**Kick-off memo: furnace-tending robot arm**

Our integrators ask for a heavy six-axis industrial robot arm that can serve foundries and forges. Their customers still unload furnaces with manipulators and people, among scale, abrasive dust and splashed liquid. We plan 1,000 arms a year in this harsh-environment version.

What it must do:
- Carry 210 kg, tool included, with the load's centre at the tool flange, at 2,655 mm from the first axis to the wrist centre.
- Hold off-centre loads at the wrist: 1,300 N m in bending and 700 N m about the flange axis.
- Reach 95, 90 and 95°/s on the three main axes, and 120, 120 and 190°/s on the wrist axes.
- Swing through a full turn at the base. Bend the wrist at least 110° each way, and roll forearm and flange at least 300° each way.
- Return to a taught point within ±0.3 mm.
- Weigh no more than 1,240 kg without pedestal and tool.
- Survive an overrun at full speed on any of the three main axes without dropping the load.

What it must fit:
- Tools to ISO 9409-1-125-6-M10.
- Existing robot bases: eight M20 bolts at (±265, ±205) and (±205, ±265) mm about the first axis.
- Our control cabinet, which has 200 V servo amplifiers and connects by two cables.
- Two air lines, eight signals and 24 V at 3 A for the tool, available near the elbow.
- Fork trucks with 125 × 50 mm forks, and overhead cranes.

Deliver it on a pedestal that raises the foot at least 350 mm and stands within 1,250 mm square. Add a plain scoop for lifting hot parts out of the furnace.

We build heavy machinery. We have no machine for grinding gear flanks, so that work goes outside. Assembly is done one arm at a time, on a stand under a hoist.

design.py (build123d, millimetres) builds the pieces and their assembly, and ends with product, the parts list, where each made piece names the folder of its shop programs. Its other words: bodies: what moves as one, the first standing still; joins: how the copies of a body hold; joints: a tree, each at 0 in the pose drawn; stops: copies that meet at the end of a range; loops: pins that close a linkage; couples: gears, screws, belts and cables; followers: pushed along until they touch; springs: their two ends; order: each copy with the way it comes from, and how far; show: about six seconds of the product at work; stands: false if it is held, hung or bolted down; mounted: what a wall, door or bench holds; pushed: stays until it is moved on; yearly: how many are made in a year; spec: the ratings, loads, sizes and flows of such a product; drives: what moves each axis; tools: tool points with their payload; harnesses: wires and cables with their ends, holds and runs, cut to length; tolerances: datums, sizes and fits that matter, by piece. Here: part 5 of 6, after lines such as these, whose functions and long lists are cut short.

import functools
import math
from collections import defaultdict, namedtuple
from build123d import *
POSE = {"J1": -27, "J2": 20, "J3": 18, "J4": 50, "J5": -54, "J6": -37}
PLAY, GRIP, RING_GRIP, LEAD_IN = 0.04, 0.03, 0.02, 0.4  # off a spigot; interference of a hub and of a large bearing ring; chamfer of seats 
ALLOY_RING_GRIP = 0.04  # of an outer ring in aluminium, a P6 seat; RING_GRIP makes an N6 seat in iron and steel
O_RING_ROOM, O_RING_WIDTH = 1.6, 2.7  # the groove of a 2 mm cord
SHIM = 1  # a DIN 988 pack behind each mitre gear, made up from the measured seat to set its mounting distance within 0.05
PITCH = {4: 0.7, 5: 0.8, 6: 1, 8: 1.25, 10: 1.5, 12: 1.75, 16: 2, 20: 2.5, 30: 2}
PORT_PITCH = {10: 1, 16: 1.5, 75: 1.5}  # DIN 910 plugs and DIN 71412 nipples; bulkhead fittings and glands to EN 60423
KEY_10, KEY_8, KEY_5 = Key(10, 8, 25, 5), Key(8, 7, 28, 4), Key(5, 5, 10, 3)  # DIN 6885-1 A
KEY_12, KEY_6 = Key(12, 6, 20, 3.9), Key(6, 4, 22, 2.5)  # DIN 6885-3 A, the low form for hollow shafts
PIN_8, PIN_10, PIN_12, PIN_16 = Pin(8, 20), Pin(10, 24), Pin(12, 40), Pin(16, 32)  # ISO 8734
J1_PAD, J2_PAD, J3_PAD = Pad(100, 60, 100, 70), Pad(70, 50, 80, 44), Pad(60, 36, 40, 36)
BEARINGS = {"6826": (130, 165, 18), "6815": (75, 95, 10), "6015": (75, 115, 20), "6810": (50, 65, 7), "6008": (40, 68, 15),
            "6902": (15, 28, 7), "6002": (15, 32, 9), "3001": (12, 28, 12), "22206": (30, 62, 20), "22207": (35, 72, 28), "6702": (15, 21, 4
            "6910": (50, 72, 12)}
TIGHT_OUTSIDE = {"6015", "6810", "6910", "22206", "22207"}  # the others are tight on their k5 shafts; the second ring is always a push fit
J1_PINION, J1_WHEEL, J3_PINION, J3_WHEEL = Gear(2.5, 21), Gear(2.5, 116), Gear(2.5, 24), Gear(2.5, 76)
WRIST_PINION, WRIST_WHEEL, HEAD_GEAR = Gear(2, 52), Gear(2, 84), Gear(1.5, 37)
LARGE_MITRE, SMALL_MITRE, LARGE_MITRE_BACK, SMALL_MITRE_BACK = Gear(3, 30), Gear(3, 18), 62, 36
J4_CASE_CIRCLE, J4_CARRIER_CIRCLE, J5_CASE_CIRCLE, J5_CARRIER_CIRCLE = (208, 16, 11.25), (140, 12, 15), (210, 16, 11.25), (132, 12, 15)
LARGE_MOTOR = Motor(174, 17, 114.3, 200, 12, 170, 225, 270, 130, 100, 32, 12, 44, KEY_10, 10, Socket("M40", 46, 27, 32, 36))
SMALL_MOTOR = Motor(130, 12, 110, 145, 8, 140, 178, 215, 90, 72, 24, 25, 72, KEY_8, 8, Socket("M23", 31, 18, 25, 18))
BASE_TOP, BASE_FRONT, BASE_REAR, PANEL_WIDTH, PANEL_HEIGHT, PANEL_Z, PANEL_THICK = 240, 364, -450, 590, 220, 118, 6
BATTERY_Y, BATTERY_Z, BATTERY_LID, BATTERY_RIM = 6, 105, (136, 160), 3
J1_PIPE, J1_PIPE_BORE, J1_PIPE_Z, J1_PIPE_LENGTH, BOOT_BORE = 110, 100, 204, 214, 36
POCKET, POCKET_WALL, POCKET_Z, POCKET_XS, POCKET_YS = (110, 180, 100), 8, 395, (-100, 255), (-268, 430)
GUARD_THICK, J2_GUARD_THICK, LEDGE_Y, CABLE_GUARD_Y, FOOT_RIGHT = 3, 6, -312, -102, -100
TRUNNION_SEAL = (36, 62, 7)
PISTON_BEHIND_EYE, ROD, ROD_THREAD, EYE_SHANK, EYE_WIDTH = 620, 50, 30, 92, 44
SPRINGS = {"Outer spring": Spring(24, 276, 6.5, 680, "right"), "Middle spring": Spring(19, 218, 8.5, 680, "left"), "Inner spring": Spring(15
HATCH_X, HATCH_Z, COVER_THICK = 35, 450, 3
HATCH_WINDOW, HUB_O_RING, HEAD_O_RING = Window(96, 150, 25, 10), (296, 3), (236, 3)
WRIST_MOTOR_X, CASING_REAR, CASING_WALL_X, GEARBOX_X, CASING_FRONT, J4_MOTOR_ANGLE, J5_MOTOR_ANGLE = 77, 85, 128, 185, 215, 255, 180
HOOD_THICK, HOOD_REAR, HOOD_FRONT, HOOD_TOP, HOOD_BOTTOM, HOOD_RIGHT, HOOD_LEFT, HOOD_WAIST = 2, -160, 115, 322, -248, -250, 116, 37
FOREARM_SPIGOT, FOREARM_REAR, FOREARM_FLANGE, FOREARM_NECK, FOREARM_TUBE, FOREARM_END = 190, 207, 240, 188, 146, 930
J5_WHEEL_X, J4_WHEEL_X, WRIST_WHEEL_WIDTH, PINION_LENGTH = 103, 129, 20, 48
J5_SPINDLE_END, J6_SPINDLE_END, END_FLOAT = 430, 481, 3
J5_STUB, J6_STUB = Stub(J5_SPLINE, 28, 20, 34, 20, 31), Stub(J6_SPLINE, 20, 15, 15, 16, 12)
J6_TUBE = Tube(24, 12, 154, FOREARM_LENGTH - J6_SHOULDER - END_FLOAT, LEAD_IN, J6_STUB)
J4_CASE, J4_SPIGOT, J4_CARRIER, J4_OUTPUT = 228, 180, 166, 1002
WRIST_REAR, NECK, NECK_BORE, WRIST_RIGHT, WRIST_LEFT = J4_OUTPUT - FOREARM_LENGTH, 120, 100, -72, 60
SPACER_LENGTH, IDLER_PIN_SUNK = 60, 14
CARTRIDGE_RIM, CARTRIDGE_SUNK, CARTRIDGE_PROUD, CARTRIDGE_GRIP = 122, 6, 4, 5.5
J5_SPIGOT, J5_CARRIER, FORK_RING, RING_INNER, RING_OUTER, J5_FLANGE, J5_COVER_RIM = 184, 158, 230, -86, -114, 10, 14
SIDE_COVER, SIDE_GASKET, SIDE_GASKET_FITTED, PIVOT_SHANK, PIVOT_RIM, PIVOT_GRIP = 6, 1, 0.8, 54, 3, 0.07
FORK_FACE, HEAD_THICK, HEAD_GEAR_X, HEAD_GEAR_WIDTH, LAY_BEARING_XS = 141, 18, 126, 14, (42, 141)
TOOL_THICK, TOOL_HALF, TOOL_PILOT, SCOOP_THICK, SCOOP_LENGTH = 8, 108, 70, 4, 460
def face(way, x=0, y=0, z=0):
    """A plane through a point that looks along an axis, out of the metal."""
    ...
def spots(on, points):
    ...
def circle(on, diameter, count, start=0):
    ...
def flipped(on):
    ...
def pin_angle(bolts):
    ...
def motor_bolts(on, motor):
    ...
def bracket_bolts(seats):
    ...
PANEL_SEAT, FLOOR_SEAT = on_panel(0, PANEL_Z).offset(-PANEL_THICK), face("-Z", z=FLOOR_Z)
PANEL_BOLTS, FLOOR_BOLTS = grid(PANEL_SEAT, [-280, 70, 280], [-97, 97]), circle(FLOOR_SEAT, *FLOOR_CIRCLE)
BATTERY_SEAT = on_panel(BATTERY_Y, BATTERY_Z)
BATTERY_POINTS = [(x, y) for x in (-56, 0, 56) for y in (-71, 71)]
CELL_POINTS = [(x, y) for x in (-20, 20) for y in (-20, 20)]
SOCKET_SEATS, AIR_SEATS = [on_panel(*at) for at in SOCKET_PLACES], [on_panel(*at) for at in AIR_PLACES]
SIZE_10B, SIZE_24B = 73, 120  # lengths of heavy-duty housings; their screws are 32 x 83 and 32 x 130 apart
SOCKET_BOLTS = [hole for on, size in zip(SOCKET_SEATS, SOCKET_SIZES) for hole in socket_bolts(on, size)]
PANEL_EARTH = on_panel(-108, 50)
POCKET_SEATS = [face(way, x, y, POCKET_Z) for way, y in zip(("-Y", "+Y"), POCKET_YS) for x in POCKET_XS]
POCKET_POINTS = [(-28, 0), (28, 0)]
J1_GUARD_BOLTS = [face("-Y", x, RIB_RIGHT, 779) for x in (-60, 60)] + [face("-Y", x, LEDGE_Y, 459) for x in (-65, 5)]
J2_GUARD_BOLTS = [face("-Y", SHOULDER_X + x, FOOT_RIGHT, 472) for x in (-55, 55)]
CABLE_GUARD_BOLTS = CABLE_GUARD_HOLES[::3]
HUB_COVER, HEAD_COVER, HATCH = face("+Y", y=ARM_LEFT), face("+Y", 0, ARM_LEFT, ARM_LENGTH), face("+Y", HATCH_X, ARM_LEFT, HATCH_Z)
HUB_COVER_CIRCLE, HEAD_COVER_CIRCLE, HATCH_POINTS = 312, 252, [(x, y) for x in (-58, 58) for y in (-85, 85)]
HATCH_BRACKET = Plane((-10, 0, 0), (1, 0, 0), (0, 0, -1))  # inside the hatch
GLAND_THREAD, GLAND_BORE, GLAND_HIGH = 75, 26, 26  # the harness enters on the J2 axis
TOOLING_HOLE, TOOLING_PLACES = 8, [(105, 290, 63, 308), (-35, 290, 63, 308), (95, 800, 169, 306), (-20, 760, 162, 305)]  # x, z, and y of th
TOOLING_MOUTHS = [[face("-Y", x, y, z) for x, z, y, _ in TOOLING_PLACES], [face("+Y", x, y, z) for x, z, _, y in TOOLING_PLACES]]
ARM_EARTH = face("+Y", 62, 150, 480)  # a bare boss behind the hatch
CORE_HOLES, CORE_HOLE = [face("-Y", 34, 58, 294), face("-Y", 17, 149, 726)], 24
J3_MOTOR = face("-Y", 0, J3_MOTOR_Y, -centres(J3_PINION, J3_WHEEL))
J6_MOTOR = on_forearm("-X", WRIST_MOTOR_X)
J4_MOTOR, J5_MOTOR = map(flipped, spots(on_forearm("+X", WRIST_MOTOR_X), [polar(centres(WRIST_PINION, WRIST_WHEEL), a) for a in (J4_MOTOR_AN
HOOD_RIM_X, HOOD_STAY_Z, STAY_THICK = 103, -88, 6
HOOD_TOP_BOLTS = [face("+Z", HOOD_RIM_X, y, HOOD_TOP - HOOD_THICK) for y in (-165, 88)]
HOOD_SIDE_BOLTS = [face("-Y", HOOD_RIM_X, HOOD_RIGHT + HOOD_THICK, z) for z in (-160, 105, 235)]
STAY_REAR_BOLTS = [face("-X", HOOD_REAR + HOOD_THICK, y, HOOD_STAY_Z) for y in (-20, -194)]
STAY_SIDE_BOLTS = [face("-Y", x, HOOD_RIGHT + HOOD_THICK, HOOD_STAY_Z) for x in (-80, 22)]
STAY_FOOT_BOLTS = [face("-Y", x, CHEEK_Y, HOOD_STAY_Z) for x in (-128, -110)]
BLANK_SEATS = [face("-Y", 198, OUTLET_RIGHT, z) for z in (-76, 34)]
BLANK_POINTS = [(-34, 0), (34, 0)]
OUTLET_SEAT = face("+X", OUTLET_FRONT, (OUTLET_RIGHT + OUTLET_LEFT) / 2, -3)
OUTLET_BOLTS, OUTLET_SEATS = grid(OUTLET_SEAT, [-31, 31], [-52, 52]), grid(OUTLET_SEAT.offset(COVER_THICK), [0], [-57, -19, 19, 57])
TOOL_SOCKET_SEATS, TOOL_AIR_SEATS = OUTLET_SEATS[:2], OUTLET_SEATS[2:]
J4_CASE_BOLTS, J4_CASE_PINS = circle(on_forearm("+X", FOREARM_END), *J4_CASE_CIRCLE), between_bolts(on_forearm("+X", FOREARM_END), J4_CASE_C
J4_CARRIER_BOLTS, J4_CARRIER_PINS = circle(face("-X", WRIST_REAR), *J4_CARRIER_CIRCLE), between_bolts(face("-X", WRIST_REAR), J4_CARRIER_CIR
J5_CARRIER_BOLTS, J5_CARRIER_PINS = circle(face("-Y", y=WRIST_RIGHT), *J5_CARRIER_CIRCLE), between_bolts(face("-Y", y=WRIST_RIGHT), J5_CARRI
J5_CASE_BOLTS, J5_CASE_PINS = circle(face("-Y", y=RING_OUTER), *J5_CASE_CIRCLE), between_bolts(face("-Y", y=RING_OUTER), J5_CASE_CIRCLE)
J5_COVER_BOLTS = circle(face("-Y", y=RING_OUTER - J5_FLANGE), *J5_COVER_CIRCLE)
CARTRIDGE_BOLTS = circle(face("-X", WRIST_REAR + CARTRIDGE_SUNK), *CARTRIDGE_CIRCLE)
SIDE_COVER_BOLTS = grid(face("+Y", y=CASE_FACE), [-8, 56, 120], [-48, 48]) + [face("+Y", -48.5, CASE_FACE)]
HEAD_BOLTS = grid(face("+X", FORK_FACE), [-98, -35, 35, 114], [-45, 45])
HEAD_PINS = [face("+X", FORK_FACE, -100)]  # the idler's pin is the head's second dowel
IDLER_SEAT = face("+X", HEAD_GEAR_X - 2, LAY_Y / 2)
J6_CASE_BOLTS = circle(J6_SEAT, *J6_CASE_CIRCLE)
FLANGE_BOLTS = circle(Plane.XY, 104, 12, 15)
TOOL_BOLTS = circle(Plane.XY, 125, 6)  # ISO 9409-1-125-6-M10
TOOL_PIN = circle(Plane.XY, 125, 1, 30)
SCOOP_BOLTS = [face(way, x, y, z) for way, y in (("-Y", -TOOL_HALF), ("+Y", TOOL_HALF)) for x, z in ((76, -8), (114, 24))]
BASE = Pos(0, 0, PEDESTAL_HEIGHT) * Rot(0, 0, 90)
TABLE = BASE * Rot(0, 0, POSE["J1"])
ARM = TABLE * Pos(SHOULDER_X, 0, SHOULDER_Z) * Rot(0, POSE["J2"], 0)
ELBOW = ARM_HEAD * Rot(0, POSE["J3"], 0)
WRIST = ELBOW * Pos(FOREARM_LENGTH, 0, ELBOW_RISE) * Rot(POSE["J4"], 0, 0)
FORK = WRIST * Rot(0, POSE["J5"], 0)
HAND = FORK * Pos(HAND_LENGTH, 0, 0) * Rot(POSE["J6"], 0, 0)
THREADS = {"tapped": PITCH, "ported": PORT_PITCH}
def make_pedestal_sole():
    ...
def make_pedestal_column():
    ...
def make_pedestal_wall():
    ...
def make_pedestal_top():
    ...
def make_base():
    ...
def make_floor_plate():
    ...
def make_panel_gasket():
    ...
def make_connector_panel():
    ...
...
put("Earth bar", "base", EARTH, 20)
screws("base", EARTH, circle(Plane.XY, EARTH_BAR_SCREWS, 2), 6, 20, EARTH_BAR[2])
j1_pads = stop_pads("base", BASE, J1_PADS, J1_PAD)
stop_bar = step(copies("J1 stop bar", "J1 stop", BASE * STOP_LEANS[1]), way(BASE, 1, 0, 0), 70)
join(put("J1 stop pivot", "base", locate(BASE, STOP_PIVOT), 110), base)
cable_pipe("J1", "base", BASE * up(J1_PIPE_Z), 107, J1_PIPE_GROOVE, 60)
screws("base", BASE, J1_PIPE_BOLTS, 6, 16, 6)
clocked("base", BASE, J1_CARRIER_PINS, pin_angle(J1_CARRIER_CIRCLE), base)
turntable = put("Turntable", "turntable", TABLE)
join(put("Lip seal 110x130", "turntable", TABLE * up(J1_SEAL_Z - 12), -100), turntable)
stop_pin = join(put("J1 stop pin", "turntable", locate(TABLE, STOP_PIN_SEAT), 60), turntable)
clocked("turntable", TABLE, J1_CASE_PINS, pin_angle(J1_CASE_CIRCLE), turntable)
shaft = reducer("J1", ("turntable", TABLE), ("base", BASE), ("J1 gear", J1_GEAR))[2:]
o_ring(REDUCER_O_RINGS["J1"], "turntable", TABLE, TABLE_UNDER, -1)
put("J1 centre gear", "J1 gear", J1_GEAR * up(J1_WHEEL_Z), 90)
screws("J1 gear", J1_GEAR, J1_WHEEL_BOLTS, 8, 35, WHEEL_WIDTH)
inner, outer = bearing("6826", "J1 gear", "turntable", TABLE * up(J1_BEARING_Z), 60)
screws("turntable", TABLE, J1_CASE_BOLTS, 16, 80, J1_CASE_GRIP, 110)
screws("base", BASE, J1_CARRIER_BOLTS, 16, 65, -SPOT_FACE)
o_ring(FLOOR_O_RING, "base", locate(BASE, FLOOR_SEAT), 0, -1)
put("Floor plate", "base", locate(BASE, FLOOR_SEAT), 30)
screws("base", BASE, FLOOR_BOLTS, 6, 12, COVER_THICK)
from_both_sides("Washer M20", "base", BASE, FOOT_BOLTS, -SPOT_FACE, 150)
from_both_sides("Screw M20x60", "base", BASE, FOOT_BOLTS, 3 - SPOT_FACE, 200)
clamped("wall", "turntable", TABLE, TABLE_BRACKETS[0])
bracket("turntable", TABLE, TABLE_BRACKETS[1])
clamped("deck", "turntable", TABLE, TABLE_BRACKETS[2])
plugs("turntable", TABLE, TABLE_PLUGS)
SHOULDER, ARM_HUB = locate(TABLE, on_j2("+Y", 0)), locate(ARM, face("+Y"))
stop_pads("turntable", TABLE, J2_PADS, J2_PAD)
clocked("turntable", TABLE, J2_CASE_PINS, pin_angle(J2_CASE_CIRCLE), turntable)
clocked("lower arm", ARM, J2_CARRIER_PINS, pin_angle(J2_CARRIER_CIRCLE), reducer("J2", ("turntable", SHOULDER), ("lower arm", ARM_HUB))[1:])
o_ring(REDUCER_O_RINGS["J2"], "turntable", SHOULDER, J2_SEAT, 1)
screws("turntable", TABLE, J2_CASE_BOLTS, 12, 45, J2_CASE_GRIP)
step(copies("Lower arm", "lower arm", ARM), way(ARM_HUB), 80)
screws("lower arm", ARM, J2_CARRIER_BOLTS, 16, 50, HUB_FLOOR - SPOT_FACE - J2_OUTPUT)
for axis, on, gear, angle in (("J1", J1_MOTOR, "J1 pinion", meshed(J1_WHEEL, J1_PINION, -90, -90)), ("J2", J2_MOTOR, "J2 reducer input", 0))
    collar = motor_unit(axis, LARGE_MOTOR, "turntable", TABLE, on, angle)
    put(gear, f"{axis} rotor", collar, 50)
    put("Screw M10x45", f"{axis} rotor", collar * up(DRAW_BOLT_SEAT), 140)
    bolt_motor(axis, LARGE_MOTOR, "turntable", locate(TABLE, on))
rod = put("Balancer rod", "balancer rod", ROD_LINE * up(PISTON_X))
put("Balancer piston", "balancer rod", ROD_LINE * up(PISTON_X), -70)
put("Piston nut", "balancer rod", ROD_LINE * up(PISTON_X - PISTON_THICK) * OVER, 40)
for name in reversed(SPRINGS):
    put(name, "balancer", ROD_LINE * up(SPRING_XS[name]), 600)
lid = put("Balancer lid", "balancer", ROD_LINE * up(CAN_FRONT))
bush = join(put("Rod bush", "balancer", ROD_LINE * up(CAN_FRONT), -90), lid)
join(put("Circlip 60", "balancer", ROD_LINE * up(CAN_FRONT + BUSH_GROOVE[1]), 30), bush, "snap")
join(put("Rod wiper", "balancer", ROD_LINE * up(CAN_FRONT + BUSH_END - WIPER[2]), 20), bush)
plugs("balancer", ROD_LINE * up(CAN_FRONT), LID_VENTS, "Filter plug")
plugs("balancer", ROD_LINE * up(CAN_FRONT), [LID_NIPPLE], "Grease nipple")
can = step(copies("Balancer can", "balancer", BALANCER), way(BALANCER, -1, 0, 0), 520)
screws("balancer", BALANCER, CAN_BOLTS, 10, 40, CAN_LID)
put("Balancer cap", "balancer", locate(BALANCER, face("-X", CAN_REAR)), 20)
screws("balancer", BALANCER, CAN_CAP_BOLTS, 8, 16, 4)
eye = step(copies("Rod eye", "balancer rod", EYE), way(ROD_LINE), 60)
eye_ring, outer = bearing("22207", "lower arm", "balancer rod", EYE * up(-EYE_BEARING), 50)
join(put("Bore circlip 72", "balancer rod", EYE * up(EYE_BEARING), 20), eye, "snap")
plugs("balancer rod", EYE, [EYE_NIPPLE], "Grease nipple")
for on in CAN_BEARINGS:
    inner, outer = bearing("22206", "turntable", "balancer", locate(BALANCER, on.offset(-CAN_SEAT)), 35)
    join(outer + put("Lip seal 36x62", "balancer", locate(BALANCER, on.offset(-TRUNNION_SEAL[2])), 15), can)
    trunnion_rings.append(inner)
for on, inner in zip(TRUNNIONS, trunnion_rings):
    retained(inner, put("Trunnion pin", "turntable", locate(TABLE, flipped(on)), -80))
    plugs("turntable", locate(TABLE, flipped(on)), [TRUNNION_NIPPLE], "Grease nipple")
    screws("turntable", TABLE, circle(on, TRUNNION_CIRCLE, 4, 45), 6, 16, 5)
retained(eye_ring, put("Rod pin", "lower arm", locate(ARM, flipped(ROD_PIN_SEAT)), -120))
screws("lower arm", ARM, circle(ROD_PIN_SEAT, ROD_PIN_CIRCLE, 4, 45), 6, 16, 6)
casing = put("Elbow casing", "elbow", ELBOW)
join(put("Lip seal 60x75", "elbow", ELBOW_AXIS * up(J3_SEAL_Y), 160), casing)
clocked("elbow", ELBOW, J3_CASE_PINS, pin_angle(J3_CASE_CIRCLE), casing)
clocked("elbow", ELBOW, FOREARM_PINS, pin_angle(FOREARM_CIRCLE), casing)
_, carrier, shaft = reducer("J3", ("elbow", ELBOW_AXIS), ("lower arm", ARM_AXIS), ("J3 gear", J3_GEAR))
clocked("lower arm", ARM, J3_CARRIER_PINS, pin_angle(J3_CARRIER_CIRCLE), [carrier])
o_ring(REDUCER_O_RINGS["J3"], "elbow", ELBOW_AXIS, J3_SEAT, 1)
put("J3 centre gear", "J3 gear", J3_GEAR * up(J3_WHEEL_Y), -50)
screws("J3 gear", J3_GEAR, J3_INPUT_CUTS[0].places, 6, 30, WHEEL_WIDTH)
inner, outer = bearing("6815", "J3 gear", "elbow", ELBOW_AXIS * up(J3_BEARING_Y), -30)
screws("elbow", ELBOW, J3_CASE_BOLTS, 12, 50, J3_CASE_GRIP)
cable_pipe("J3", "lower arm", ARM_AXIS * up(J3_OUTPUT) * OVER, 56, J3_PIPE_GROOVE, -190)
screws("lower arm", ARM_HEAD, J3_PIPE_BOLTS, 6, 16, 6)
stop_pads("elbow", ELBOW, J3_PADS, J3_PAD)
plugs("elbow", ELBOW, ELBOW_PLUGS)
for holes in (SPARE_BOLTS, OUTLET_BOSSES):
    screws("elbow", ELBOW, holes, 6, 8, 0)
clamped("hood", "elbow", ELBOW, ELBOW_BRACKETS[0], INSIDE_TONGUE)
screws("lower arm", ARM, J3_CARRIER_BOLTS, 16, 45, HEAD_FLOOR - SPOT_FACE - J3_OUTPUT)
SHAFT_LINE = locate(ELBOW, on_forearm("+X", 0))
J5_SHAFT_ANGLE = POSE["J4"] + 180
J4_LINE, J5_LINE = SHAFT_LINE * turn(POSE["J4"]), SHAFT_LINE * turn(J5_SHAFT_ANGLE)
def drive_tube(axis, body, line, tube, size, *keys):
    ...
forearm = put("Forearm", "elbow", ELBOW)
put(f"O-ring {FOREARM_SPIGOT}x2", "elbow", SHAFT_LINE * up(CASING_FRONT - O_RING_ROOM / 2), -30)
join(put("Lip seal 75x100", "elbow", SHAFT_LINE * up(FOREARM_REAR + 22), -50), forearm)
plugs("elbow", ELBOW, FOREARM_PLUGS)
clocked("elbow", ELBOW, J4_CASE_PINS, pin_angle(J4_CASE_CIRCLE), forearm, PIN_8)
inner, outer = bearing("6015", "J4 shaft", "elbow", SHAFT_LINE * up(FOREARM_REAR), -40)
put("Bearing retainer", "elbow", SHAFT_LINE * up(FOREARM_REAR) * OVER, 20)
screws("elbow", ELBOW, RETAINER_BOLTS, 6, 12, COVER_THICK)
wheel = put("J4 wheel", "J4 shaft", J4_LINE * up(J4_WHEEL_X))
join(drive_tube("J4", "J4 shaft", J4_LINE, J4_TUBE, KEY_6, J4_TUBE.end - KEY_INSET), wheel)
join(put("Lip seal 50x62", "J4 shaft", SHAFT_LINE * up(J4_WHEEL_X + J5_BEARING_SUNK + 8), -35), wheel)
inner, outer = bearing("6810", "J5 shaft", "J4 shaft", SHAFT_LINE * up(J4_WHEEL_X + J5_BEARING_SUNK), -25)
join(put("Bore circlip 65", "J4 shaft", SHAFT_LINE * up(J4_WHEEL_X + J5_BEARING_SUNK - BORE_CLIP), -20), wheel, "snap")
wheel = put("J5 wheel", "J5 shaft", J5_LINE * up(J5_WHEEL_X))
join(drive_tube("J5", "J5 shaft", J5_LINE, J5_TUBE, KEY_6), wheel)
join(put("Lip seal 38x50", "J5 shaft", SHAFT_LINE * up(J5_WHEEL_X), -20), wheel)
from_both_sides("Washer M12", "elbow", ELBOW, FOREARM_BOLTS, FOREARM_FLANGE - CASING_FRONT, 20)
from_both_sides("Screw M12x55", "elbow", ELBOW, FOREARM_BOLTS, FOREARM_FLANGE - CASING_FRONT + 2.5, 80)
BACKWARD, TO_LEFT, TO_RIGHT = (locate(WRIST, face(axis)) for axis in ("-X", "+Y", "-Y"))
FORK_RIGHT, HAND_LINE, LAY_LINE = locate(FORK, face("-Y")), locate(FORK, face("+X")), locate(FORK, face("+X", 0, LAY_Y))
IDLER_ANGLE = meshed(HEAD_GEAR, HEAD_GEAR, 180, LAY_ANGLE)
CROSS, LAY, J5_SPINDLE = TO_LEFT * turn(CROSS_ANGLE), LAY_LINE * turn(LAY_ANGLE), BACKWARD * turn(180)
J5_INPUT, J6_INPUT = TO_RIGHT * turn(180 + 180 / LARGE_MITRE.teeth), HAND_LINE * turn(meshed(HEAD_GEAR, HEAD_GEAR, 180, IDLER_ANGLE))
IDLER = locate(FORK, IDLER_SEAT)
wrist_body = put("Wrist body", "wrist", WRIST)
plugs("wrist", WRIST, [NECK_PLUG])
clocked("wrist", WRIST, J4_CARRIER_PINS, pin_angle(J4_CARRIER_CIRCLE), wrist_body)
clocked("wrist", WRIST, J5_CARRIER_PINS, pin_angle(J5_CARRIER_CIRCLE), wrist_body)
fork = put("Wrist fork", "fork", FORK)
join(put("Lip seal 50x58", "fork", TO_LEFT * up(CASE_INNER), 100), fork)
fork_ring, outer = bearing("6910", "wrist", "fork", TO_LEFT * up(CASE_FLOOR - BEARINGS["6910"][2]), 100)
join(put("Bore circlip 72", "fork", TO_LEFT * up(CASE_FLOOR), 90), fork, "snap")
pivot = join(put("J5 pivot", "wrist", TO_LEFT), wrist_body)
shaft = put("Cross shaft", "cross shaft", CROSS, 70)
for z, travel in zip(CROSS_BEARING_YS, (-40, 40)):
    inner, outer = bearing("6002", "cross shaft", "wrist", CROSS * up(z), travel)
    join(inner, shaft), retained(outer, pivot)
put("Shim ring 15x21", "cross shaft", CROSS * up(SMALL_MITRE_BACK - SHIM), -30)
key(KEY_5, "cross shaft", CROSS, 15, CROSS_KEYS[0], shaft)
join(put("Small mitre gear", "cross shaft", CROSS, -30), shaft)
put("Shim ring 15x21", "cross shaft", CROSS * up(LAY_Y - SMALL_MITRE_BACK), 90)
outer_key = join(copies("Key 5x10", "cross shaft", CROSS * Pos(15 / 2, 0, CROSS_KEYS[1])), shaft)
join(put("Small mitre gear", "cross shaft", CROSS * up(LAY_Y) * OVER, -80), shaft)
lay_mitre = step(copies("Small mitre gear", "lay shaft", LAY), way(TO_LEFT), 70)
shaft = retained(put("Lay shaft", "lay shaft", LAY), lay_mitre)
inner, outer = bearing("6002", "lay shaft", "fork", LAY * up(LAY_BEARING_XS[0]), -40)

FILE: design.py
join(inner, shaft), retained(outer, fork)
put("Spacer ring 15x21", "lay shaft", LAY * up(SMALL_MITRE_BACK - SHIM), -30)
for z in LAY_KEYS:
    key(KEY_5, "lay shaft", LAY, 15, z, shaft)
join(put("J6 gear", "lay shaft", LAY * up(HEAD_GEAR_X), 30), shaft)
put("Shim ring 15x21", "lay shaft", LAY * up(HEAD_GEAR_X + HEAD_GEAR_WIDTH), 20)
inner, head_ring = bearing("6002", "lay shaft", "fork", LAY * up(LAY_BEARING_XS[1]), 20)
join(inner, shaft)
mount("lay shaft", way(LAY), 130)
bench()
pin = dowels("fork", FORK, [IDLER_SEAT], fork, PIN_12, IDLER_PIN_SUNK)
inner, outer = bearing("3001", "fork", "idler", IDLER * up(4), 30)
join(inner, pin), retained(outer, put("J6 idler", "idler", IDLER * up(2) * turn(IDLER_ANGLE), -40))
put("Spacer ring 12x16", "fork", IDLER, -30)
mount("idler", way(IDLER), 40)
dowels("fork", FORK, HEAD_PINS, fork, PIN_8)
retained(head_ring, step(copies("Wrist head", "fork", FORK), way(HAND_LINE), 30))  # bedded on liquid gasket
screws("fork", FORK, HEAD_BOLTS, 10, 25, HEAD_THICK - 11)
bench()
shaft = reducer("J6", ("fork", HAND_LINE), ("hand", HAND_LINE * turn(POSE["J6"])), ("J6 input", J6_INPUT))[2:]
o_ring(REDUCER_O_RINGS["J6"], "fork", HAND_LINE, J6_BACK, 1)
key(KEY_5, "J6 input", J6_INPUT, 15, LAY_KEYS[1], shaft)
join(put("J6 gear", "J6 input", J6_INPUT * up(HEAD_GEAR_X), -30), shaft)
mount("J6 reducer", way(HAND_LINE), 50)
screws("fork", FORK, J6_CASE_BOLTS, 8, 35, J6_CASE_GRIP)

bench()
spindle = put("J5 spindle", "J5 shaft", J5_SPINDLE)
join(put("Circlip 40", "J5 shaft", J5_SPINDLE * up(CARTRIDGE_FLOOR), -130), spindle, "snap")
rear_inner, rear_outer = bearing("6008", "J5 shaft", "wrist", BACKWARD * up(CARTRIDGE_FLOOR - 15), -130)
put("Bearing spacer", "J5 shaft", BACKWARD * up(LARGE_MITRE_BACK + 15), -110)
inner, outer = bearing("6008", "J5 shaft", "wrist", BACKWARD * up(LARGE_MITRE_BACK), -50)
join(inner + rear_inner, spindle)
cartridge = put("Bevel cartridge", "wrist", BACKWARD, 380)
retained(outer + rear_outer, cartridge)
join(put("Lip seal 40x62", "wrist", BACKWARD * up(J5_SEAL_Z), 170), cartridge)
put("O-ring 96x2", "wrist", BACKWARD * up(CARTRIDGE_GROOVE[1] + O_RING_WIDTH / 2), -240)
put("Shim ring 40x50", "J5 shaft", BACKWARD * up(LARGE_MITRE_BACK - SHIM), -40)
key(KEY_12, "J5 shaft", J5_SPINDLE, 40, LARGE_KEY_Z, spindle)
join(put("Large mitre gear", "J5 shaft", J5_SPINDLE, -40), spindle)
join(put("Lip seal 17x25", "J5 shaft", BACKWARD * up(J6_SEAL_Z), -20), spindle)
bench()
shaft = put("J6 spindle", "J6 rotor", BACKWARD)
inner, outer = bearing("6902", "J6 rotor", "J5 shaft", BACKWARD * up(SMALL_MITRE_BACK), -30)
put("Shim ring 15x21", "J6 rotor", BACKWARD * up(SMALL_MITRE_BACK - SHIM), -30)
key(KEY_5, "J6 rotor", BACKWARD, 15, SMALL_KEY_Z, shaft)
join(put("Small mitre gear", "J6 rotor", BACKWARD, -30), shaft)
mount("J6 spindle", way(WRIST, 1, 0, 0), 460)
rear_inner, rear_outer = bearing("6702", "J6 rotor", "J5 shaft", BACKWARD * up(J5_SPINDLE_END - 4), 60)
join(inner + rear_inner, shaft), retained(outer + rear_outer, spindle)
for stub, body, (_, z, _) in ((J5_STUB, "J5 shaft", J5_PILOT_GROOVE), (J6_STUB, "J6 rotor", J6_PILOT_GROOVE)):
    put(f"O-ring {stub.o_ring}x2", body, BACKWARD * up(z + O_RING_WIDTH / 2), 120)
mount("bevel cartridge", way(BACKWARD), 280)
screws("wrist", WRIST, CARTRIDGE_BOLTS, 4, 16, CARTRIDGE_GRIP)

clocked("fork", FORK, J5_CASE_PINS, pin_angle(J5_CASE_CIRCLE), fork, PIN_8)
bench()
shaft = reducer("J5", ("fork", FORK_RIGHT), ("wrist", TO_RIGHT), ("J5 input", J5_INPUT))[2:]
o_ring(REDUCER_O_RINGS["J5"], "fork", FORK_RIGHT, -RING_OUTER, 1)
o_ring(REDUCER_O_RINGS["J5"], "fork", FORK_RIGHT, J5_BACK, -1)
o_ring(CARRIER_O_RINGS["J5"], "wrist", TO_RIGHT, -WRIST_RIGHT, 1)
put("Shim ring 40x50", "J5 input", J5_INPUT * up(LARGE_MITRE_BACK - SHIM), -40)
key(KEY_12, "J5 input", J5_INPUT, 40, LARGE_KEY_Z, shaft)
join(put("Large mitre gear", "J5 input", J5_INPUT, -40), shaft)
mount("J5 reducer", way(TO_RIGHT), 100)
screws("wrist", WRIST, J5_CARRIER_BOLTS, 10, 60, J5_CARRIER_GRIP)
screws("fork", FORK, J5_CASE_BOLTS, 8, 30, J5_FLANGE)
put("J5 cover", "fork", FORK_RIGHT * up(J5_BACK), 30)
screws("fork", FORK, J5_COVER_BOLTS, 6, 16, J5_COVER_GRIP)
put("Grease plug", "fork", FORK_RIGHT * up(J5_BACK + J5_COVER_HIGH), 20)
for name in ("Gear case gasket", "Gear case cover"):
    step(copies(name, "fork", FORK), way(TO_LEFT), 20)
screws("fork", FORK, SIDE_COVER_BOLTS, 6, 16, SIDE_GASKET_FITTED + SIDE_COVER)
put("Grease plug", "fork", locate(FORK, SIDE_COVER_PLUG), 20)
bench()
reducer("J4", ("elbow", SHAFT_LINE), ("wrist", J4_LINE), ("J4 shaft", J4_LINE))
o_ring(REDUCER_O_RINGS["J4"], "elbow", SHAFT_LINE, FOREARM_END, 1)
o_ring(CARRIER_O_RINGS["J4"], "wrist", J4_LINE, J4_OUTPUT, -1)
mount("J4 reducer", way(BACKWARD), 220)
screws("wrist", WRIST, J4_CARRIER_BOLTS, 10, 100, J4_CARRIER_GRIP)
# The cones find their tubes one after the other, J5's first; the two wheels are turned by hand, through the motors' seats, until spline and key slide home.
mount("wrist", way(SHAFT_LINE), 140)
from_both_sides("Screw M8x75", "elbow", ELBOW, J4_CASE_BOLTS, J4_CASE_GRIP, 100)

# ---------------------------------------------------------------- the four motors of the elbow
collar = motor_unit("J3", LARGE_MOTOR, "elbow", ELBOW, J3_MOTOR, meshed(J3_WHEEL, J3_PINION, -90, -90))
put("J3 pinion", "J3 rotor", collar, 50)
put("Washer 10x40", "J3 rotor", collar * up(J3_WASHER_SEAT), 30)
put("Screw M10x25", "J3 rotor", collar * up(J3_WASHER_SEAT + 4), 40)
bolt_motor("J3", LARGE_MOTOR, "elbow", locate(ELBOW, J3_MOTOR))
for axis, on, toward, wheel_angle in (("J4", J4_MOTOR, J4_MOTOR_ANGLE, POSE["J4"]), ("J5", J5_MOTOR, J5_MOTOR_ANGLE, J5_SHAFT_ANGLE)):
    collar = motor_unit(axis, SMALL_MOTOR, "elbow", ELBOW, on, -meshed(WRIST_WHEEL, WRIST_PINION, toward, wheel_angle))
    pinion = copies("Wrist pinion", f"{axis} rotor", collar * up(PINION_LENGTH) * OVER if axis == "J4" else collar)
    step(pinion, way(collar), 60)
    put("Washer 8x32", f"{axis} rotor", collar * up(PINION_LENGTH), 20)
    put("Screw M8x25", f"{axis} rotor", collar * up(PINION_LENGTH + 3), 30)
    bolt_motor(axis, SMALL_MOTOR, "elbow", locate(ELBOW, on))
collar = motor_unit("J6", SMALL_MOTOR, "elbow", ELBOW, J6_MOTOR, -POSE["J4"])
bench()
coupling = join(put("J6 coupling", "J6 rotor", collar), MOTORS["J6"][1:2])
join(drive_tube("J6", "J6 rotor", J4_LINE, J6_TUBE, KEY_8), coupling)
mount("J6 shaft", way(collar), 70)
mount("J6 motor", way(ELBOW, -1, 0, 0), 820)
screws("elbow", ELBOW, motor_bolts(J6_MOTOR, SMALL_MOTOR), 8, 25, SMALL_MOTOR.flange)

# ---------------------------------------------------------------- flange and tool
TOOL_FACE = locate(HAND, face("+X"))
flange = put("Tool flange", "hand", TOOL_FACE, 30)
screws("hand", TOOL_FACE, FLANGE_BOLTS, 10, 25, -11)
dowels("hand", TOOL_FACE, TOOL_PIN, flange, sunk=PIN_10.length - TOOL_THICK)
put("Centring ring", "hand", TOOL_FACE, 30)
step(copies("Tool holder", "hand", HAND), way(TOOL_FACE), 30)
screws("hand", TOOL_FACE, TOOL_BOLTS, 10, 25, TOOL_THICK)
step(copies("Furnace scoop", "hand", HAND), way(TOOL_FACE), 90)
for pair in (SCOOP_BOLTS[:2], SCOOP_BOLTS[2:]):
    screws("hand", HAND, pair, 10, 25, 0)
    put("Nut M10", "hand", [locate(HAND, flipped(hole).offset(TOOL_THICK + SCOOP_THICK)) for hole in pair], 20)

# ---------------------------------------------------------------- connector panel and outlets
put("Panel gasket", "base", locate(BASE, PANEL_SEAT), 20)
bench()
put("Connector panel", "base", BASE)
sockets = put("Power socket", "base", locate(BASE, SOCKET_SEATS[0]), 30) + put("Panel socket", "base", [locate(BASE, on) for on in SOCKET_SEATS[1:]], 30)
screws("base", BASE, SOCKET_BOLTS, 4, 10, 4)
put("Air fitting", "base", [locate(BASE, on) for on in AIR_SEATS], 30)
put("Fitting nut", "base", [locate(BASE, flipped(on).offset(PANEL_THICK)) for on in AIR_SEATS], 30)
earth_stud = screws("base", BASE, [PANEL_EARTH], 6, 16, 0)
put("Nut M6", "base", locate(BASE, flipped(PANEL_EARTH).offset(PANEL_THICK + 1)), 20)
BATTERY = locate(BASE, BATTERY_SEAT)
put("Battery box", "base", BATTERY, 80)
put("Cell", "base", [BATTERY * Pos(x, y, CELL_FLOOR) * (up(CELL[1]) * OVER if x * y < 0 else Location()) for x, y in CELL_POINTS], 80)
put("Battery cap", "base", BATTERY, 20)
put("Battery lid", "base", BATTERY * up(BATTERY_RIM), 20)
screws("base", BASE, spots(BATTERY_SEAT, BATTERY_POINTS), 4, 10, BATTERY_RIM + COVER_THICK)

mount("panel", way(BATTERY), 90)
panel_screws = screws("base", BASE, PANEL_BOLTS, 6, 16, PANEL_THICK)
join(put("Pipe boot", "base", BASE * up(J1_PIPE_Z + J1_PIPE_LENGTH), 20), ["J1 cable pipe-1"])
for name, seats in (("Power hood", SOCKET_SEATS[:1]), ("Cable hood", SOCKET_SEATS[1:2]), ("Socket cap", SOCKET_SEATS[2:])):  # locked by the sockets' levers
    put(name, "base", [locate(BASE, on.offset(SOCKET_OUTSIDE)) for on in seats], 30)
put("Outlet gasket", "elbow", locate(ELBOW, OUTLET_SEAT), 20)
bench()
put("Outlet plate", "elbow", ELBOW)
put("Tool socket", "elbow", [locate(ELBOW, on) for on in TOOL_SOCKET_SEATS], 30)
put("Air fitting", "elbow", [locate(ELBOW, on) for on in TOOL_AIR_SEATS], 30)
put("Fitting nut", "elbow", [locate(ELBOW, flipped(on).offset(COVER_THICK)) for on in OUTLET_SEATS], 30)
mount("outlets", way(ELBOW, 1, 0, 0), 45)
screws("elbow", ELBOW, OUTLET_BOLTS, 4, 10, COVER_THICK)
for on in BLANK_SEATS:
    put("Blanking gasket", "elbow", locate(ELBOW, on), 20)
    put("Blanking plate", "elbow", locate(ELBOW, on), 20)
    screws("elbow", ELBOW, spots(on, BLANK_POINTS), 4, 10, COVER_THICK)

# ---------------------------------------------------------------- covers of the lower arm, guards and hood
HUB_PLACE, HATCH_PLACE = locate(ARM, HUB_COVER), locate(ARM, HATCH)
arm_earth = screws("lower arm", ARM, [ARM_EARTH], 6, 12, 1)
o_ring(HUB_O_RING, "lower arm", HUB_PLACE, 0, -1)
put("Hatch gasket", "lower arm", HATCH_PLACE, 20)
bench()
put("Shoulder cover", "lower arm", HUB_PLACE)
put("Split gland", "lower arm", HUB_PLACE * up(COVER_THICK), 30)
put("Gland nut", "lower arm", HUB_PLACE * OVER, 30)
mount("shoulder cover", way(ARM_HUB), 80)
bench()
put("Arm hatch", "lower arm", HATCH_PLACE)
clamped("hatch", "lower arm", HATCH_PLACE, HATCH_BRACKET)
put("Nut M6", "lower arm", [locate(HATCH_PLACE, flipped(hole).offset(COVER_THICK)) for hole in bracket_bolts([HATCH_BRACKET])], 15)
mount("arm hatch", way(ARM_HUB), 80)
screws("lower arm", ARM, circle(HUB_COVER, HUB_COVER_CIRCLE, 6, 30) + spots(HATCH, HATCH_POINTS), 6, 12, COVER_THICK)
join(put("Core plug", "lower arm", [locate(ARM, on.offset(-17)) for on in CORE_HOLES], 20), ["Lower arm-1"])
for mouths in TOOLING_MOUTHS:
    join(put("Tooling plug", "lower arm", [locate(ARM, flipped(on.offset(-0.5))) for on in mouths], -15), ["Lower arm-1"])
o_ring(HEAD_O_RING, "lower arm", locate(ARM, HEAD_COVER), 0, -1)
put("Elbow cover", "lower arm", locate(ARM, HEAD_COVER), 30)
screws("lower arm", ARM, circle(HEAD_COVER, HEAD_COVER_CIRCLE, 6), 6, 12, COVER_THICK)
for name, holes, thick in (("J1 motor guard", J1_GUARD_BOLTS, GUARD_THICK), ("J2 motor guard", J2_GUARD_BOLTS, J2_GUARD_THICK), ("Cable guard", CABLE_GUARD_BOLTS, GUARD_THICK)):
    step(copies(name, "turntable", TABLE), way(TABLE, 0, 0, 1) if name.startswith("J1") else way(TABLE, 0, -1, 0), 320)
    screws("turntable", TABLE, holes, 8, 16, thick)
for on in POCKET_SEATS:
    put("Fork pocket", "turntable", locate(TABLE, on), 60)
    screws("turntable", TABLE, spots(on, POCKET_POINTS), 16, 30, POCKET_WALL)
step(copies("Hood stay", "elbow", ELBOW), way(ELBOW, -1, 0, 0), 220)
screws("elbow", ELBOW, STAY_FOOT_BOLTS, 6, 16, STAY_THICK)
bench()
hood = put("Hood back", "elbow", ELBOW)
for name, hand in (("Hood right side", -1), ("Hood left side", 1)):
    join(step(copies(name, "elbow", ELBOW), way(ELBOW, 0, hand, 0), 120), hood, "weld")  # TIG
mount("hood", way(ELBOW, -1, 0, 0), 320)
for holes, length in ((HOOD_TOP_BOLTS, 12), (HOOD_SIDE_BOLTS, 12), (STAY_SIDE_BOLTS, 8), (STAY_REAR_BOLTS, 8)):
    screws("elbow", ELBOW, holes, 6, length, HOOD_THICK)


def placed(piece, shape):
    return [place * shape for place in PLACES[piece]]


if __name__ == "__main__":
    assembly = Compound(children=[
        *placed("Pedestal sole", make_pedestal_sole()),  # Pedestal sole
        *placed("Pedestal column", make_pedestal_column()),  # Pedestal column
        *placed("Pedestal top", make_pedestal_top()),  # Pedestal top
        *placed("Pedestal wall", make_pedestal_wall()),  # Pedestal wall
        *placed("Base", make_base()),  # Base
        *placed("J1 stop bar", make_j1_stop_bar()),  # J1 stop bar
        *placed("J1 stop pivot", make_j1_stop_pivot()),  # J1 stop pivot
        *placed("J1 stop pin", make_j1_stop_pin()),  # J1 stop pin
        *placed("Earth bar", make_earth_bar()),  # Earth bar
        *placed("Cable bracket", make_cable_bracket()),  # Cable bracket
        *placed("J1 cable pipe", make_j1_cable_pipe()),  # J1 cable pipe
        *placed("J1 reducer case", make_j1_reducer_case()),  # J1 reducer case
        *placed("J1 reducer carrier", make_j1_reducer_carrier()),  # J1 reducer carrier
        *placed("J1 reducer input", make_j1_reducer_input()),  # J1 reducer input
        *placed("J1 centre gear", make_j1_centre_gear()),  # J1 centre gear
        *placed("Turntable", make_turntable()),  # Turntable
        *placed("Grease plug", make_screw_plug()),  # Grease plug
        *placed("Filter plug", make_screw_plug()),  # Filter plug
        *placed("Grease nipple", make_grease_nipple()),  # Grease nipple
        *placed("J2 reducer case", make_j2_reducer_case()),  # J2 reducer case
        *placed("J2 reducer carrier", make_j2_reducer_carrier()),  # J2 reducer carrier
        *placed("Lower arm", make_lower_arm()),  # Lower arm
        *placed("J1 stop pad", make_stop_pad(J1_PAD)),  # J1 stop pad
        *placed("Large stop pad", make_stop_pad(J2_PAD)),  # Large stop pad
        *placed("Small stop pad", make_stop_pad(J3_PAD)),  # Small stop pad
        *placed("Core plug", make_core_plug(CORE_HOLE, 7, 1.5)),  # Core plug
        *placed("Tooling plug", make_core_plug(TOOLING_HOLE, 5, 0.75)),  # Tooling plug
        *placed("Large motor rotor", make_motor_rotor(LARGE_MOTOR)),  # Large motor rotor
        *placed("Large motor stator", make_motor_stator(LARGE_MOTOR)),  # Large motor stator
        *placed("Large motor brake", make_motor_brake(LARGE_MOTOR)),  # Large motor brake
        *placed("Large motor socket", make_motor_socket(LARGE_MOTOR.socket)),  # Large motor socket
        *placed("Large motor encoder", make_motor_encoder(LARGE_MOTOR)),  # Large motor encoder
        *placed("J1 pinion", make_j1_pinion()),  # J1 pinion
        *placed("J2 reducer input", make_j2_reducer_input()),  # J2 reducer input
        *placed("Balancer rod", make_balancer_rod()),  # Balancer rod
        *placed("Balancer piston", make_balancer_piston()),  # Balancer piston
        *placed("Inner spring", make_inner_spring()),  # Inner spring
        *placed("Middle spring", make_middle_spring()),  # Middle spring
        *placed("Outer spring", make_outer_spring()),  # Outer spring
        *placed("Balancer lid", make_balancer_lid()),  # Balancer lid
        *placed("Rod bush", make_rod_bush()),  # Rod bush
        *placed("Balancer can", make_balancer_can()),  # Balancer can
        *placed("Balancer cap", make_balancer_cap()),  # Balancer cap
        *placed("Rod eye", make_rod_eye()),  # Rod eye
        *placed("Trunnion pin", make_trunnion_pin()),  # Trunnion pin
        *placed("Rod pin", make_rod_pin()),  # Rod pin
        *placed("Elbow casing", make_elbow_casing()),  # Elbow casing
        *placed("J3 reducer case", make_j3_reducer_case()),  # J3 reducer case
        *placed("J3 reducer carrier", make_j3_reducer_carrier()),  # J3 reducer carrier
        *placed("J3 reducer input", make_j3_reducer_input()),  # J3 reducer input
        *placed("J3 centre gear", make_j3_centre_gear()),  # J3 centre gear
        *placed("J3 cable pipe", make_j3_cable_pipe()),  # J3 cable pipe
        *placed("Forearm", make_forearm()),  # Forearm
        *placed("Bearing retainer", make_bearing_retainer()),  # Bearing retainer
        *placed("J4 wheel", make_j4_wheel()),  # J4 wheel
        *placed("J4 drive shaft", make_j4_drive_shaft()),  # J4 drive shaft
        *placed("J5 wheel", make_j5_wheel()),  # J5 wheel
        *placed("J5 drive shaft", make_j5_drive_shaft()),  # J5 drive shaft
        *placed("J3 pinion", make_j3_pinion()),  # J3 pinion
        *placed("Small motor rotor", make_motor_rotor(SMALL_MOTOR)),  # Small motor rotor
        *placed("Small motor stator", make_motor_stator(SMALL_MOTOR)),  # Small motor stator
        *placed("Small motor brake", make_motor_brake(SMALL_MOTOR)),  # Small motor brake
        *placed("Small motor socket", make_motor_socket(SMALL_MOTOR.socket)),  # Small motor socket
        *placed("Small motor encoder", make_motor_encoder(SMALL_MOTOR)),  # Small motor encoder
        *placed("Wrist pinion", make_wrist_pinion()),  # Wrist pinion
        *placed("J6 coupling", make_j6_coupling()),  # J6 coupling
        *placed("J6 drive shaft", make_j6_drive_shaft()),  # J6 drive shaft
        *placed("Wrist body", make_wrist_body()),  # Wrist body
        *placed("Wrist fork", make_wrist_fork()),  # Wrist fork
        *placed("J5 pivot", make_j5_pivot()),  # J5 pivot
        *placed("Cross shaft", make_cross_shaft()),  # Cross shaft
        *placed("Lay shaft", make_lay_shaft()),  # Lay shaft
        *placed("J6 gear", make_j6_gear()),  # J6 gear
        *placed("J6 idler", make_j6_idler()),  # J6 idler
        *placed("Wrist head", make_wrist_head()),  # Wrist head
        *placed("J6 reducer case", make_j6_reducer_case()),  # J6 reducer case
        *placed("J6 reducer carrier", make_j6_reducer_carrier()),  # J6 reducer carrier
        *placed("J6 reducer input", make_j6_reducer_input()),  # J6 reducer input
        *placed("J5 spindle", make_j5_spindle()),  # J5 spindle
        *placed("Bearing spacer", make_bearing_spacer()),  # Bearing spacer
        *placed("Bevel cartridge", make_bevel_cartridge()),  # Bevel cartridge
        *placed("J6 spindle", make_j6_spindle()),  # J6 spindle
        *placed("J5 reducer case", make_j5_reducer_case()),  # J5 reducer case
        *placed("J5 reducer carrier", make_j5_reducer_carrier()),  # J5 reducer carrier
        *placed("J5 reducer input", make_j5_reducer_input()),  # J5 reducer input
        *placed("J5 cover", make_j5_cover()),  # J5 cover
        *placed("Gear case gasket", make_gear_case_gasket()),  # Gear case gasket
        *placed("Gear case cover", make_gear_case_cover()),  # Gear case cover
        *placed("J4 reducer case", make_j4_reducer_case()),  # J4 reducer case
        *placed("J4 reducer carrier", make_j4_reducer_carrier()),  # J4 reducer carrier
        *placed("J4 reducer input", make_j4_reducer_input()),  # J4 reducer input
        *placed("Tool flange", make_tool_flange()),  # Tool flange
        *placed("Centring ring", make_centring_ring()),  # Centring ring
        *placed("Tool holder", make_tool_holder()),  # Tool holder
        *placed("Furnace scoop", make_furnace_scoop()),  # Furnace scoop
        *placed("Connector panel", make_connector_panel()),  # Connector panel
        *placed("Air fitting", make_bulkhead_fitting()),  # Air fitting
        *placed("Battery box", make_battery_box()),  # Battery box
        *placed("Cell", make_cell()),  # Cell
        *placed("Battery cap", make_battery_cap()),  # Battery cap
        *placed("Battery lid", make_battery_lid()),  # Battery lid
        *placed("Panel gasket", make_panel_gasket()),  # Panel gasket
        *placed("Floor plate", make_floor_plate()),  # Floor plate
        *placed("Hatch gasket", make_hatch_gasket()),  # Hatch gasket
        *placed("Outlet gasket", make_outlet_gasket()),  # Outlet gasket
        *placed("Blanking gasket", make_blanking_gasket()),  # Blanking gasket
        *placed("Socket cap", make_socket_cap()),  # Socket cap
        *placed("Tool socket", make_bulkhead_fitting()),  # Tool socket
        *placed("Outlet plate", make_outlet_plate()),  # Outlet plate
        *placed("Blanking plate", make_blanking_plate()),  # Blanking plate
        *placed("Shoulder cover", make_shoulder_cover()),  # Shoulder cover
        *placed("Split gland", make_split_gland()),  # Split gland
        *placed("Pipe boot", make_pipe_boot()),  # Pipe boot
        *placed("Cable clamp 22", make_cable_clamp(22)),  # Cable clamp 22
        *placed("Cable clamp 26", make_cable_clamp(26)),  # Cable clamp 26
        *placed("Cable clamp 29", make_cable_clamp(29)),  # Cable clamp 29
        *placed("Cable clamp 32", make_cable_clamp(32)),  # Cable clamp 32
        *placed("Gland nut", make_nut(GLAND_THREAD, 85, 8)),  # Gland nut
        *placed("Arm hatch", make_arm_hatch()),  # Arm hatch
        *placed("Elbow cover", make_elbow_cover()),  # Elbow cover
        *placed("J1 motor guard", make_j1_motor_guard()),  # J1 motor guard
        *placed("J2 motor guard", make_j2_motor_guard()),  # J2 motor guard
        *placed("Cable guard", make_cable_guard()),  # Cable guard
        *placed("Fork pocket", make_fork_pocket()),  # Fork pocket
        *placed("Hood stay", make_hood_stay()),  # Hood stay
        *placed("Hood back", make_hood_back()),  # Hood back

        *placed("Hood right side", make_hood_right_side()),  # Hood right side
        *placed("Hood left side", make_hood_left_side()),  # Hood left side
        *placed("Bearing 6826 inner", make_bearing_ring("6826", outer=False)),  # Bearing 6826 inner
        *placed("Bearing 6826 outer", make_bearing_ring("6826", outer=True)),  # Bearing 6826 outer
        *placed("Bearing 22207 inner", make_bearing_ring("22207", outer=False)),  # Bearing 22207 inner
        *placed("Bearing 22207 outer", make_bearing_ring("22207", outer=True)),  # Bearing 22207 outer
        *placed("Bearing 22206 inner", make_bearing_ring("22206", outer=False)),  # Bearing 22206 inner
        *placed("Bearing 22206 outer", make_bearing_ring("22206", outer=True)),  # Bearing 22206 outer
        *placed("Bearing 6815 inner", make_bearing_ring("6815", outer=False)),  # Bearing 6815 inner
        *placed("Bearing 6815 outer", make_bearing_ring("6815", outer=True)),  # Bearing 6815 outer
        *placed("Bearing 6015 inner", make_bearing_ring("6015", outer=False)),  # Bearing 6015 inner
        *placed("Bearing 6015 outer", make_bearing_ring("6015", outer=True)),  # Bearing 6015 outer
        *placed("Bearing 6810 inner", make_bearing_ring("6810", outer=False)),  # Bearing 6810 inner
        *placed("Bearing 6810 outer", make_bearing_ring("6810", outer=True)),  # Bearing 6810 outer
        *placed("Bearing 6910 inner", make_bearing_ring("6910", outer=False)),  # Bearing 6910 inner
        *placed("Bearing 6910 outer", make_bearing_ring("6910", outer=True)),  # Bearing 6910 outer
        *placed("Bearing 6002 inner", make_bearing_ring("6002", outer=False)),  # Bearing 6002 inner
        *placed("Bearing 6002 outer", make_bearing_ring("6002", outer=True)),  # Bearing 6002 outer
        *placed("Bearing 3001 inner", make_bearing_ring("3001", outer=False)),  # Bearing 3001 inner
        *placed("Bearing 3001 outer", make_bearing_ring("3001", outer=True)),  # Bearing 3001 outer
        *placed("Bearing 6008 inner", make_bearing_ring("6008", outer=False)),  # Bearing 6008 inner
        *placed("Bearing 6008 outer", make_bearing_ring("6008", outer=True)),  # Bearing 6008 outer
        *placed("Bearing 6902 inner", make_bearing_ring("6902", outer=False)),  # Bearing 6902 inner
        *placed("Bearing 6902 outer", make_bearing_ring("6902", outer=True)),  # Bearing 6902 outer
        *placed("Bearing 6702 inner", make_bearing_ring("6702", outer=False)),  # Bearing 6702 inner
        *placed("Bearing 6702 outer", make_bearing_ring("6702", outer=True)),  # Bearing 6702 outer
        *placed("Cable hood", make_cable_hood(SIZE_10B)),  # Cable hood
        *placed("Circlip 60", make_circlip(BUSH_GROOVE[0], 68.6, 2)),  # Circlip 60
        *placed("Circlip 40", make_circlip(CIRCLIP_GROOVE[0], 47, 1.75)),  # Circlip 40
        *placed("Bore circlip 65", make_bore_circlip(65)),  # Bore circlip 65
        *placed("Bore circlip 72", make_bore_circlip(72)),  # Bore circlip 72
        *placed("Diamond pin 10x24", make_diamond_pin(PIN_10)),  # Diamond pin 10x24
        *placed("Diamond pin 16x32", make_diamond_pin(PIN_16)),  # Diamond pin 16x32
        *placed("Diamond pin 8x20", make_diamond_pin(PIN_8)),  # Diamond pin 8x20
        *placed("Dowel 10x24", make_dowel(PIN_10)),  # Dowel 10x24
        *placed("Dowel 12x40", make_dowel(PIN_12)),  # Dowel 12x40
        *placed("Dowel 16x32", make_dowel(PIN_16)),  # Dowel 16x32
        *placed("Dowel 8x20", make_dowel(PIN_8)),  # Dowel 8x20
        *placed("Fitting nut", make_nut(16, 22, 5)),  # Fitting nut
        *placed("Key 10x25", make_key(KEY_10)),  # Key 10x25
        *placed("Key 12x20", make_key(KEY_12)),  # Key 12x20
        *placed("Key 6x22", make_key(KEY_6)),  # Key 6x22
        *placed("Key 8x28", make_key(KEY_8)),  # Key 8x28
        *placed("Key 5x10", make_key(KEY_5)),  # Key 5x10
        *placed("Large mitre gear", make_mitre_gear(LARGE_MITRE, 40, KEY_12, SMALL_MITRE_BACK + 1, LARGE_MITRE_BACK - SHIM, 60, 50)),  # Large mitre gear
        *placed("Lip seal 110x130", make_seal(110, 130, 12)),  # Lip seal 110x130
        *placed("Lip seal 60x75", make_seal(60, 75, 8)),  # Lip seal 60x75
        *placed("Lip seal 50x58", make_seal(50, 58, 4)),  # Lip seal 50x58
        *placed("Lip seal 75x100", make_seal(75, 100, 10)),  # Lip seal 75x100
        *placed("Lip seal 50x62", make_seal(50, 62, 7)),  # Lip seal 50x62
        *placed("Lip seal 38x50", make_seal(38, 50, 7)),  # Lip seal 38x50
        *placed("Lip seal 40x62", make_seal(40, 62, 7)),  # Lip seal 40x62
        *placed("Lip seal 17x25", make_seal(17, 25, 4)),  # Lip seal 17x25
        *placed("Lip seal 36x62", make_seal(*TRUNNION_SEAL)),  # Lip seal 36x62
        *placed("Rod wiper", make_seal(*WIPER)),  # Rod wiper
        *placed("Nut M10", make_nut(10, 16, 8.4)),  # Nut M10
        *placed("Nut M6", make_nut(6, 10, 5.2)),  # Nut M6
        *placed("O-ring 107x2", make_o_ring(107, 2)),  # O-ring 107x2
        *placed("O-ring 378x3", make_o_ring(378, 3)),  # O-ring 378x3
        *placed("O-ring 314x3", make_o_ring(314, 3)),  # O-ring 314x3
        *placed("O-ring 117x2", make_o_ring(117, 2)),  # O-ring 117x2
        *placed("O-ring 285x2", make_o_ring(285, 2)),  # O-ring 285x2
        *placed("O-ring 56x2", make_o_ring(56, 2)),  # O-ring 56x2
        *placed("O-ring 190x2", make_o_ring(190, 2)),  # O-ring 190x2
        *placed("O-ring 113x2", make_o_ring(113, 2)),  # O-ring 113x2
        *placed("O-ring 148x2", make_o_ring(148, 2)),  # O-ring 148x2
        *placed("O-ring 189x2", make_o_ring(189, 2)),  # O-ring 189x2
        *placed("O-ring 186x2", make_o_ring(186, 2)),  # O-ring 186x2
        *placed("O-ring 155x2", make_o_ring(155, 2)),  # O-ring 155x2
        *placed("O-ring 96x2", make_o_ring(96, 2)),  # O-ring 96x2
        *placed("O-ring 478x3", make_o_ring(478, 3)),  # O-ring 478x3
        *placed("O-ring 296x3", make_o_ring(296, 3)),  # O-ring 296x3
        *placed("O-ring 236x3", make_o_ring(236, 3)),  # O-ring 236x3
        *placed("O-ring 31x2", make_o_ring(31, 2)),  # O-ring 31x2
        *placed("O-ring 12x2", make_o_ring(12, 2)),  # O-ring 12x2
        *placed("Panel socket", make_panel_socket(SIZE_10B)),  # Panel socket
        *placed("Piston nut", make_nut(ROD_THREAD, 46, 24)),  # Piston nut
        *placed("Power socket", make_panel_socket(SIZE_24B)),  # Power socket
        *placed("Power hood", make_cable_hood(SIZE_24B)),  # Power hood
        *placed("Screw M20x60", make_screw(20, 60)),  # Screw M20x60
        *placed("Screw M20x30", make_screw(20, 30)),  # Screw M20x30
        *placed("Screw M6x12", make_screw(6, 12)),  # Screw M6x12
        *placed("Screw M6x16", make_screw(6, 16)),  # Screw M6x16
        *placed("Screw M8x35", make_screw(8, 35)),  # Screw M8x35
        *placed("Screw M12x45", make_screw(12, 45)),  # Screw M12x45
        *placed("Screw M16x50", make_screw(16, 50)),  # Screw M16x50
        *placed("Screw M10x45", make_screw(10, 45)),  # Screw M10x45
        *placed("Screw M12x35", make_screw(12, 35)),  # Screw M12x35
        *placed("Screw M10x40", make_screw(10, 40)),  # Screw M10x40
        *placed("Screw M8x16", make_screw(8, 16)),  # Screw M8x16
        *placed("Screw M6x30", make_screw(6, 30)),  # Screw M6x30
        *placed("Screw M16x45", make_screw(16, 45)),  # Screw M16x45
        *placed("Screw M10x25", make_screw(10, 25)),  # Screw M10x25
        *placed("Screw M8x25", make_screw(8, 25)),  # Screw M8x25
        *placed("Screw M4x10", make_screw(4, 10)),  # Screw M4x10
        *placed("Screw M16x30", make_screw(16, 30)),  # Screw M16x30
        *placed("Screw M6x8", make_screw(6, 8)),  # Screw M6x8
        *placed("Screw M6x20", make_screw(6, 20)),  # Screw M6x20
        *placed("Screw M8x75", make_screw(8, 75)),  # Screw M8x75
        *placed("Screw M10x60", make_screw(10, 60)),  # Screw M10x60
        *placed("Screw M10x100", make_screw(10, 100)),  # Screw M10x100
        *placed("Screw M12x50", make_screw(12, 50)),  # Screw M12x50
        *placed("Screw M12x55", make_screw(12, 55)),  # Screw M12x55
        *placed("Screw M16x65", make_screw(16, 65)),  # Screw M16x65
        *placed("Screw M16x80", make_screw(16, 80)),  # Screw M16x80
        *placed("Screw M4x16", make_screw(4, 16)),  # Screw M4x16
        *placed("Screw M8x30", make_screw(8, 30)),  # Screw M8x30
        *placed("Shim ring 15x21", make_ring(15.1, 21, SHIM)),  # Shim ring 15x21
        *placed("Shim ring 40x50", make_ring(40.1, 50, SHIM)),  # Shim ring 40x50
        *placed("Small mitre gear", make_mitre_gear(SMALL_MITRE, 15, KEY_5, SMALL_MITRE_NOSE, SMALL_MITRE_BACK - SHIM, 26, 22)),  # Small mitre gear
        *placed("Spacer ring 15x21", make_ring(15.1, 21, 6 + SHIM)),  # Spacer ring 15x21
        *placed("Spacer ring 12x16", make_ring(12.1, 16, 4)),  # Spacer ring 12x16
        *placed("Washer M20", make_ring(21, 37, 3)),  # Washer M20
        *placed("Washer M12", make_ring(13, 24, 2.5)),  # Washer M12
        *placed("Washer 10x40", make_ring(10.5, 40, 4)),  # Washer 10x40
        *placed("Washer 8x32", make_ring(8.4, 32, 3)),  # Washer 8x32
    ])

# ================================================================ the product
YELLOW, GREY, PALE, BLACK = "#ecd312 paint", "#4b4e53 paint", "#cfccd2 paint", "#151517 paint"
IRON, ALLOY, SHEET, PLATE, GEAR_STEEL, SHAFT_STEEL = "ductile iron", "aluminium A356", "steel DC01", "mild steel S235", "case-hardening steel 16MnCr5", "alloy steel 42CrMo4"
MADE = [
    (PLATE, PALE, ["Pedestal sole", "Pedestal column", "Pedestal wall", "Pedestal top"]),
    (IRON, GREY, ["Base"]),
    (IRON, YELLOW, ["Turntable", "Lower arm", "Balancer can", "Balancer lid"]),
    (ALLOY, YELLOW, ["Elbow casing", "Forearm", "Wrist body", "Wrist fork", "J5 cover"]),  # heat treated to T6
    (PLATE, GREY, ["Connector panel"]),
    (SHEET, GREY, ["Battery lid", "Blanking plate", "Floor plate"]),
    ("rubber NBR", "black rubber", ["Gear case gasket"]),
    ("foam", "black rubber", ["Panel gasket", "Hatch gasket", "Outlet gasket", "Blanking gasket"]),  # closed-cell CR
    (SHEET, YELLOW, ["Shoulder cover", "Elbow cover", "Arm hatch", "Outlet plate", "Hood back", "Hood right side", "Hood left side"]),
    (SHEET, "zinc steel", ["Cable bracket", "Bearing retainer"]),
    (PLATE, BLACK, ["Fork pocket"]),
    (PLATE, "zinc steel", ["Hood stay"]),
    (PLATE, YELLOW, ["J1 motor guard", "J2 motor guard", "Cable guard", "Gear case cover", "Wrist head"]),
    ("aluminium 6061-T6", YELLOW, ["Balancer cap"]),
    (GEAR_STEEL, "steel", ["J1 centre gear", "J1 pinion", "J3 centre gear", "J3 pinion", "Wrist pinion", "J4 wheel", "J5 wheel", "J6 gear", "J6 idler"]),
    (SHAFT_STEEL, "steel", ["J4 drive shaft", "J5 drive shaft", "J6 drive shaft", "J5 spindle", "J6 spindle", "Cross shaft", "Lay shaft", "J6 coupling", "J5 pivot"]),
    (SHAFT_STEEL, "blackened steel", ["Trunnion pin", "Rod pin", "J1 stop pivot", "J1 stop pin", "J1 stop bar"]),
    (SHAFT_STEEL, "chrome", ["Balancer rod"]),
    ("steel C45", "blackened steel", ["J1 cable pipe", "J3 cable pipe", "Balancer piston", "Rod eye", "Bevel cartridge", "Bearing spacer", "Tool flange", "Centring ring"]),
    ("phosphor bronze", "bronze", ["Rod bush"]),
    ("spring steel", "blackened steel", list(SPRINGS)),
    ("stainless steel 304", "stainless steel", ["Tool holder", "Furnace scoop"]),
]
pieces = {name: {"folder": name.lower().replace(" ", "_"), "material": material, "finish": finish} for material, finish, names in MADE for name in names}


def thread(male, size, start, stop, pitches=PITCH):
    return {"male": male, "d": size, "pitch": pitches[size], "from": list(start), "to": list(stop)}


def stud(size, z0, z1, male=True, pitches=PITCH):
    return [thread(male, size, (0, 0, z0), (0, 0, z1), pitches)]


def threads(cuts):
    return [thread(False, cut.diameter, hole.origin, hole.offset(-cut.depth).origin, THREADS[cut.kind]) for cut in cuts if cut.kind in THREADS for hole in cut.places]


port_thread = functools.partial(stud, pitches=PORT_PITCH)


RING_SEATS = {round(BEARINGS[number][1] - grip, 2) for number in TIGHT_OUTSIDE for grip in (RING_GRIP, ALLOY_RING_GRIP)}  # drawn at the middle of their bands


def close_seats(cuts):
    return {"features": [{"at": list(on.offset(4 - cut.depth if cut.depth > 80 else -min(cut.depth / 2, 20)).origin), "d": cut.diameter, "size": "JS6" if round(cut.diameter, 2) in RING_SEATS else "H7"}
                         for cut in cuts if cut.kind == "seat" for on in cut.places]}
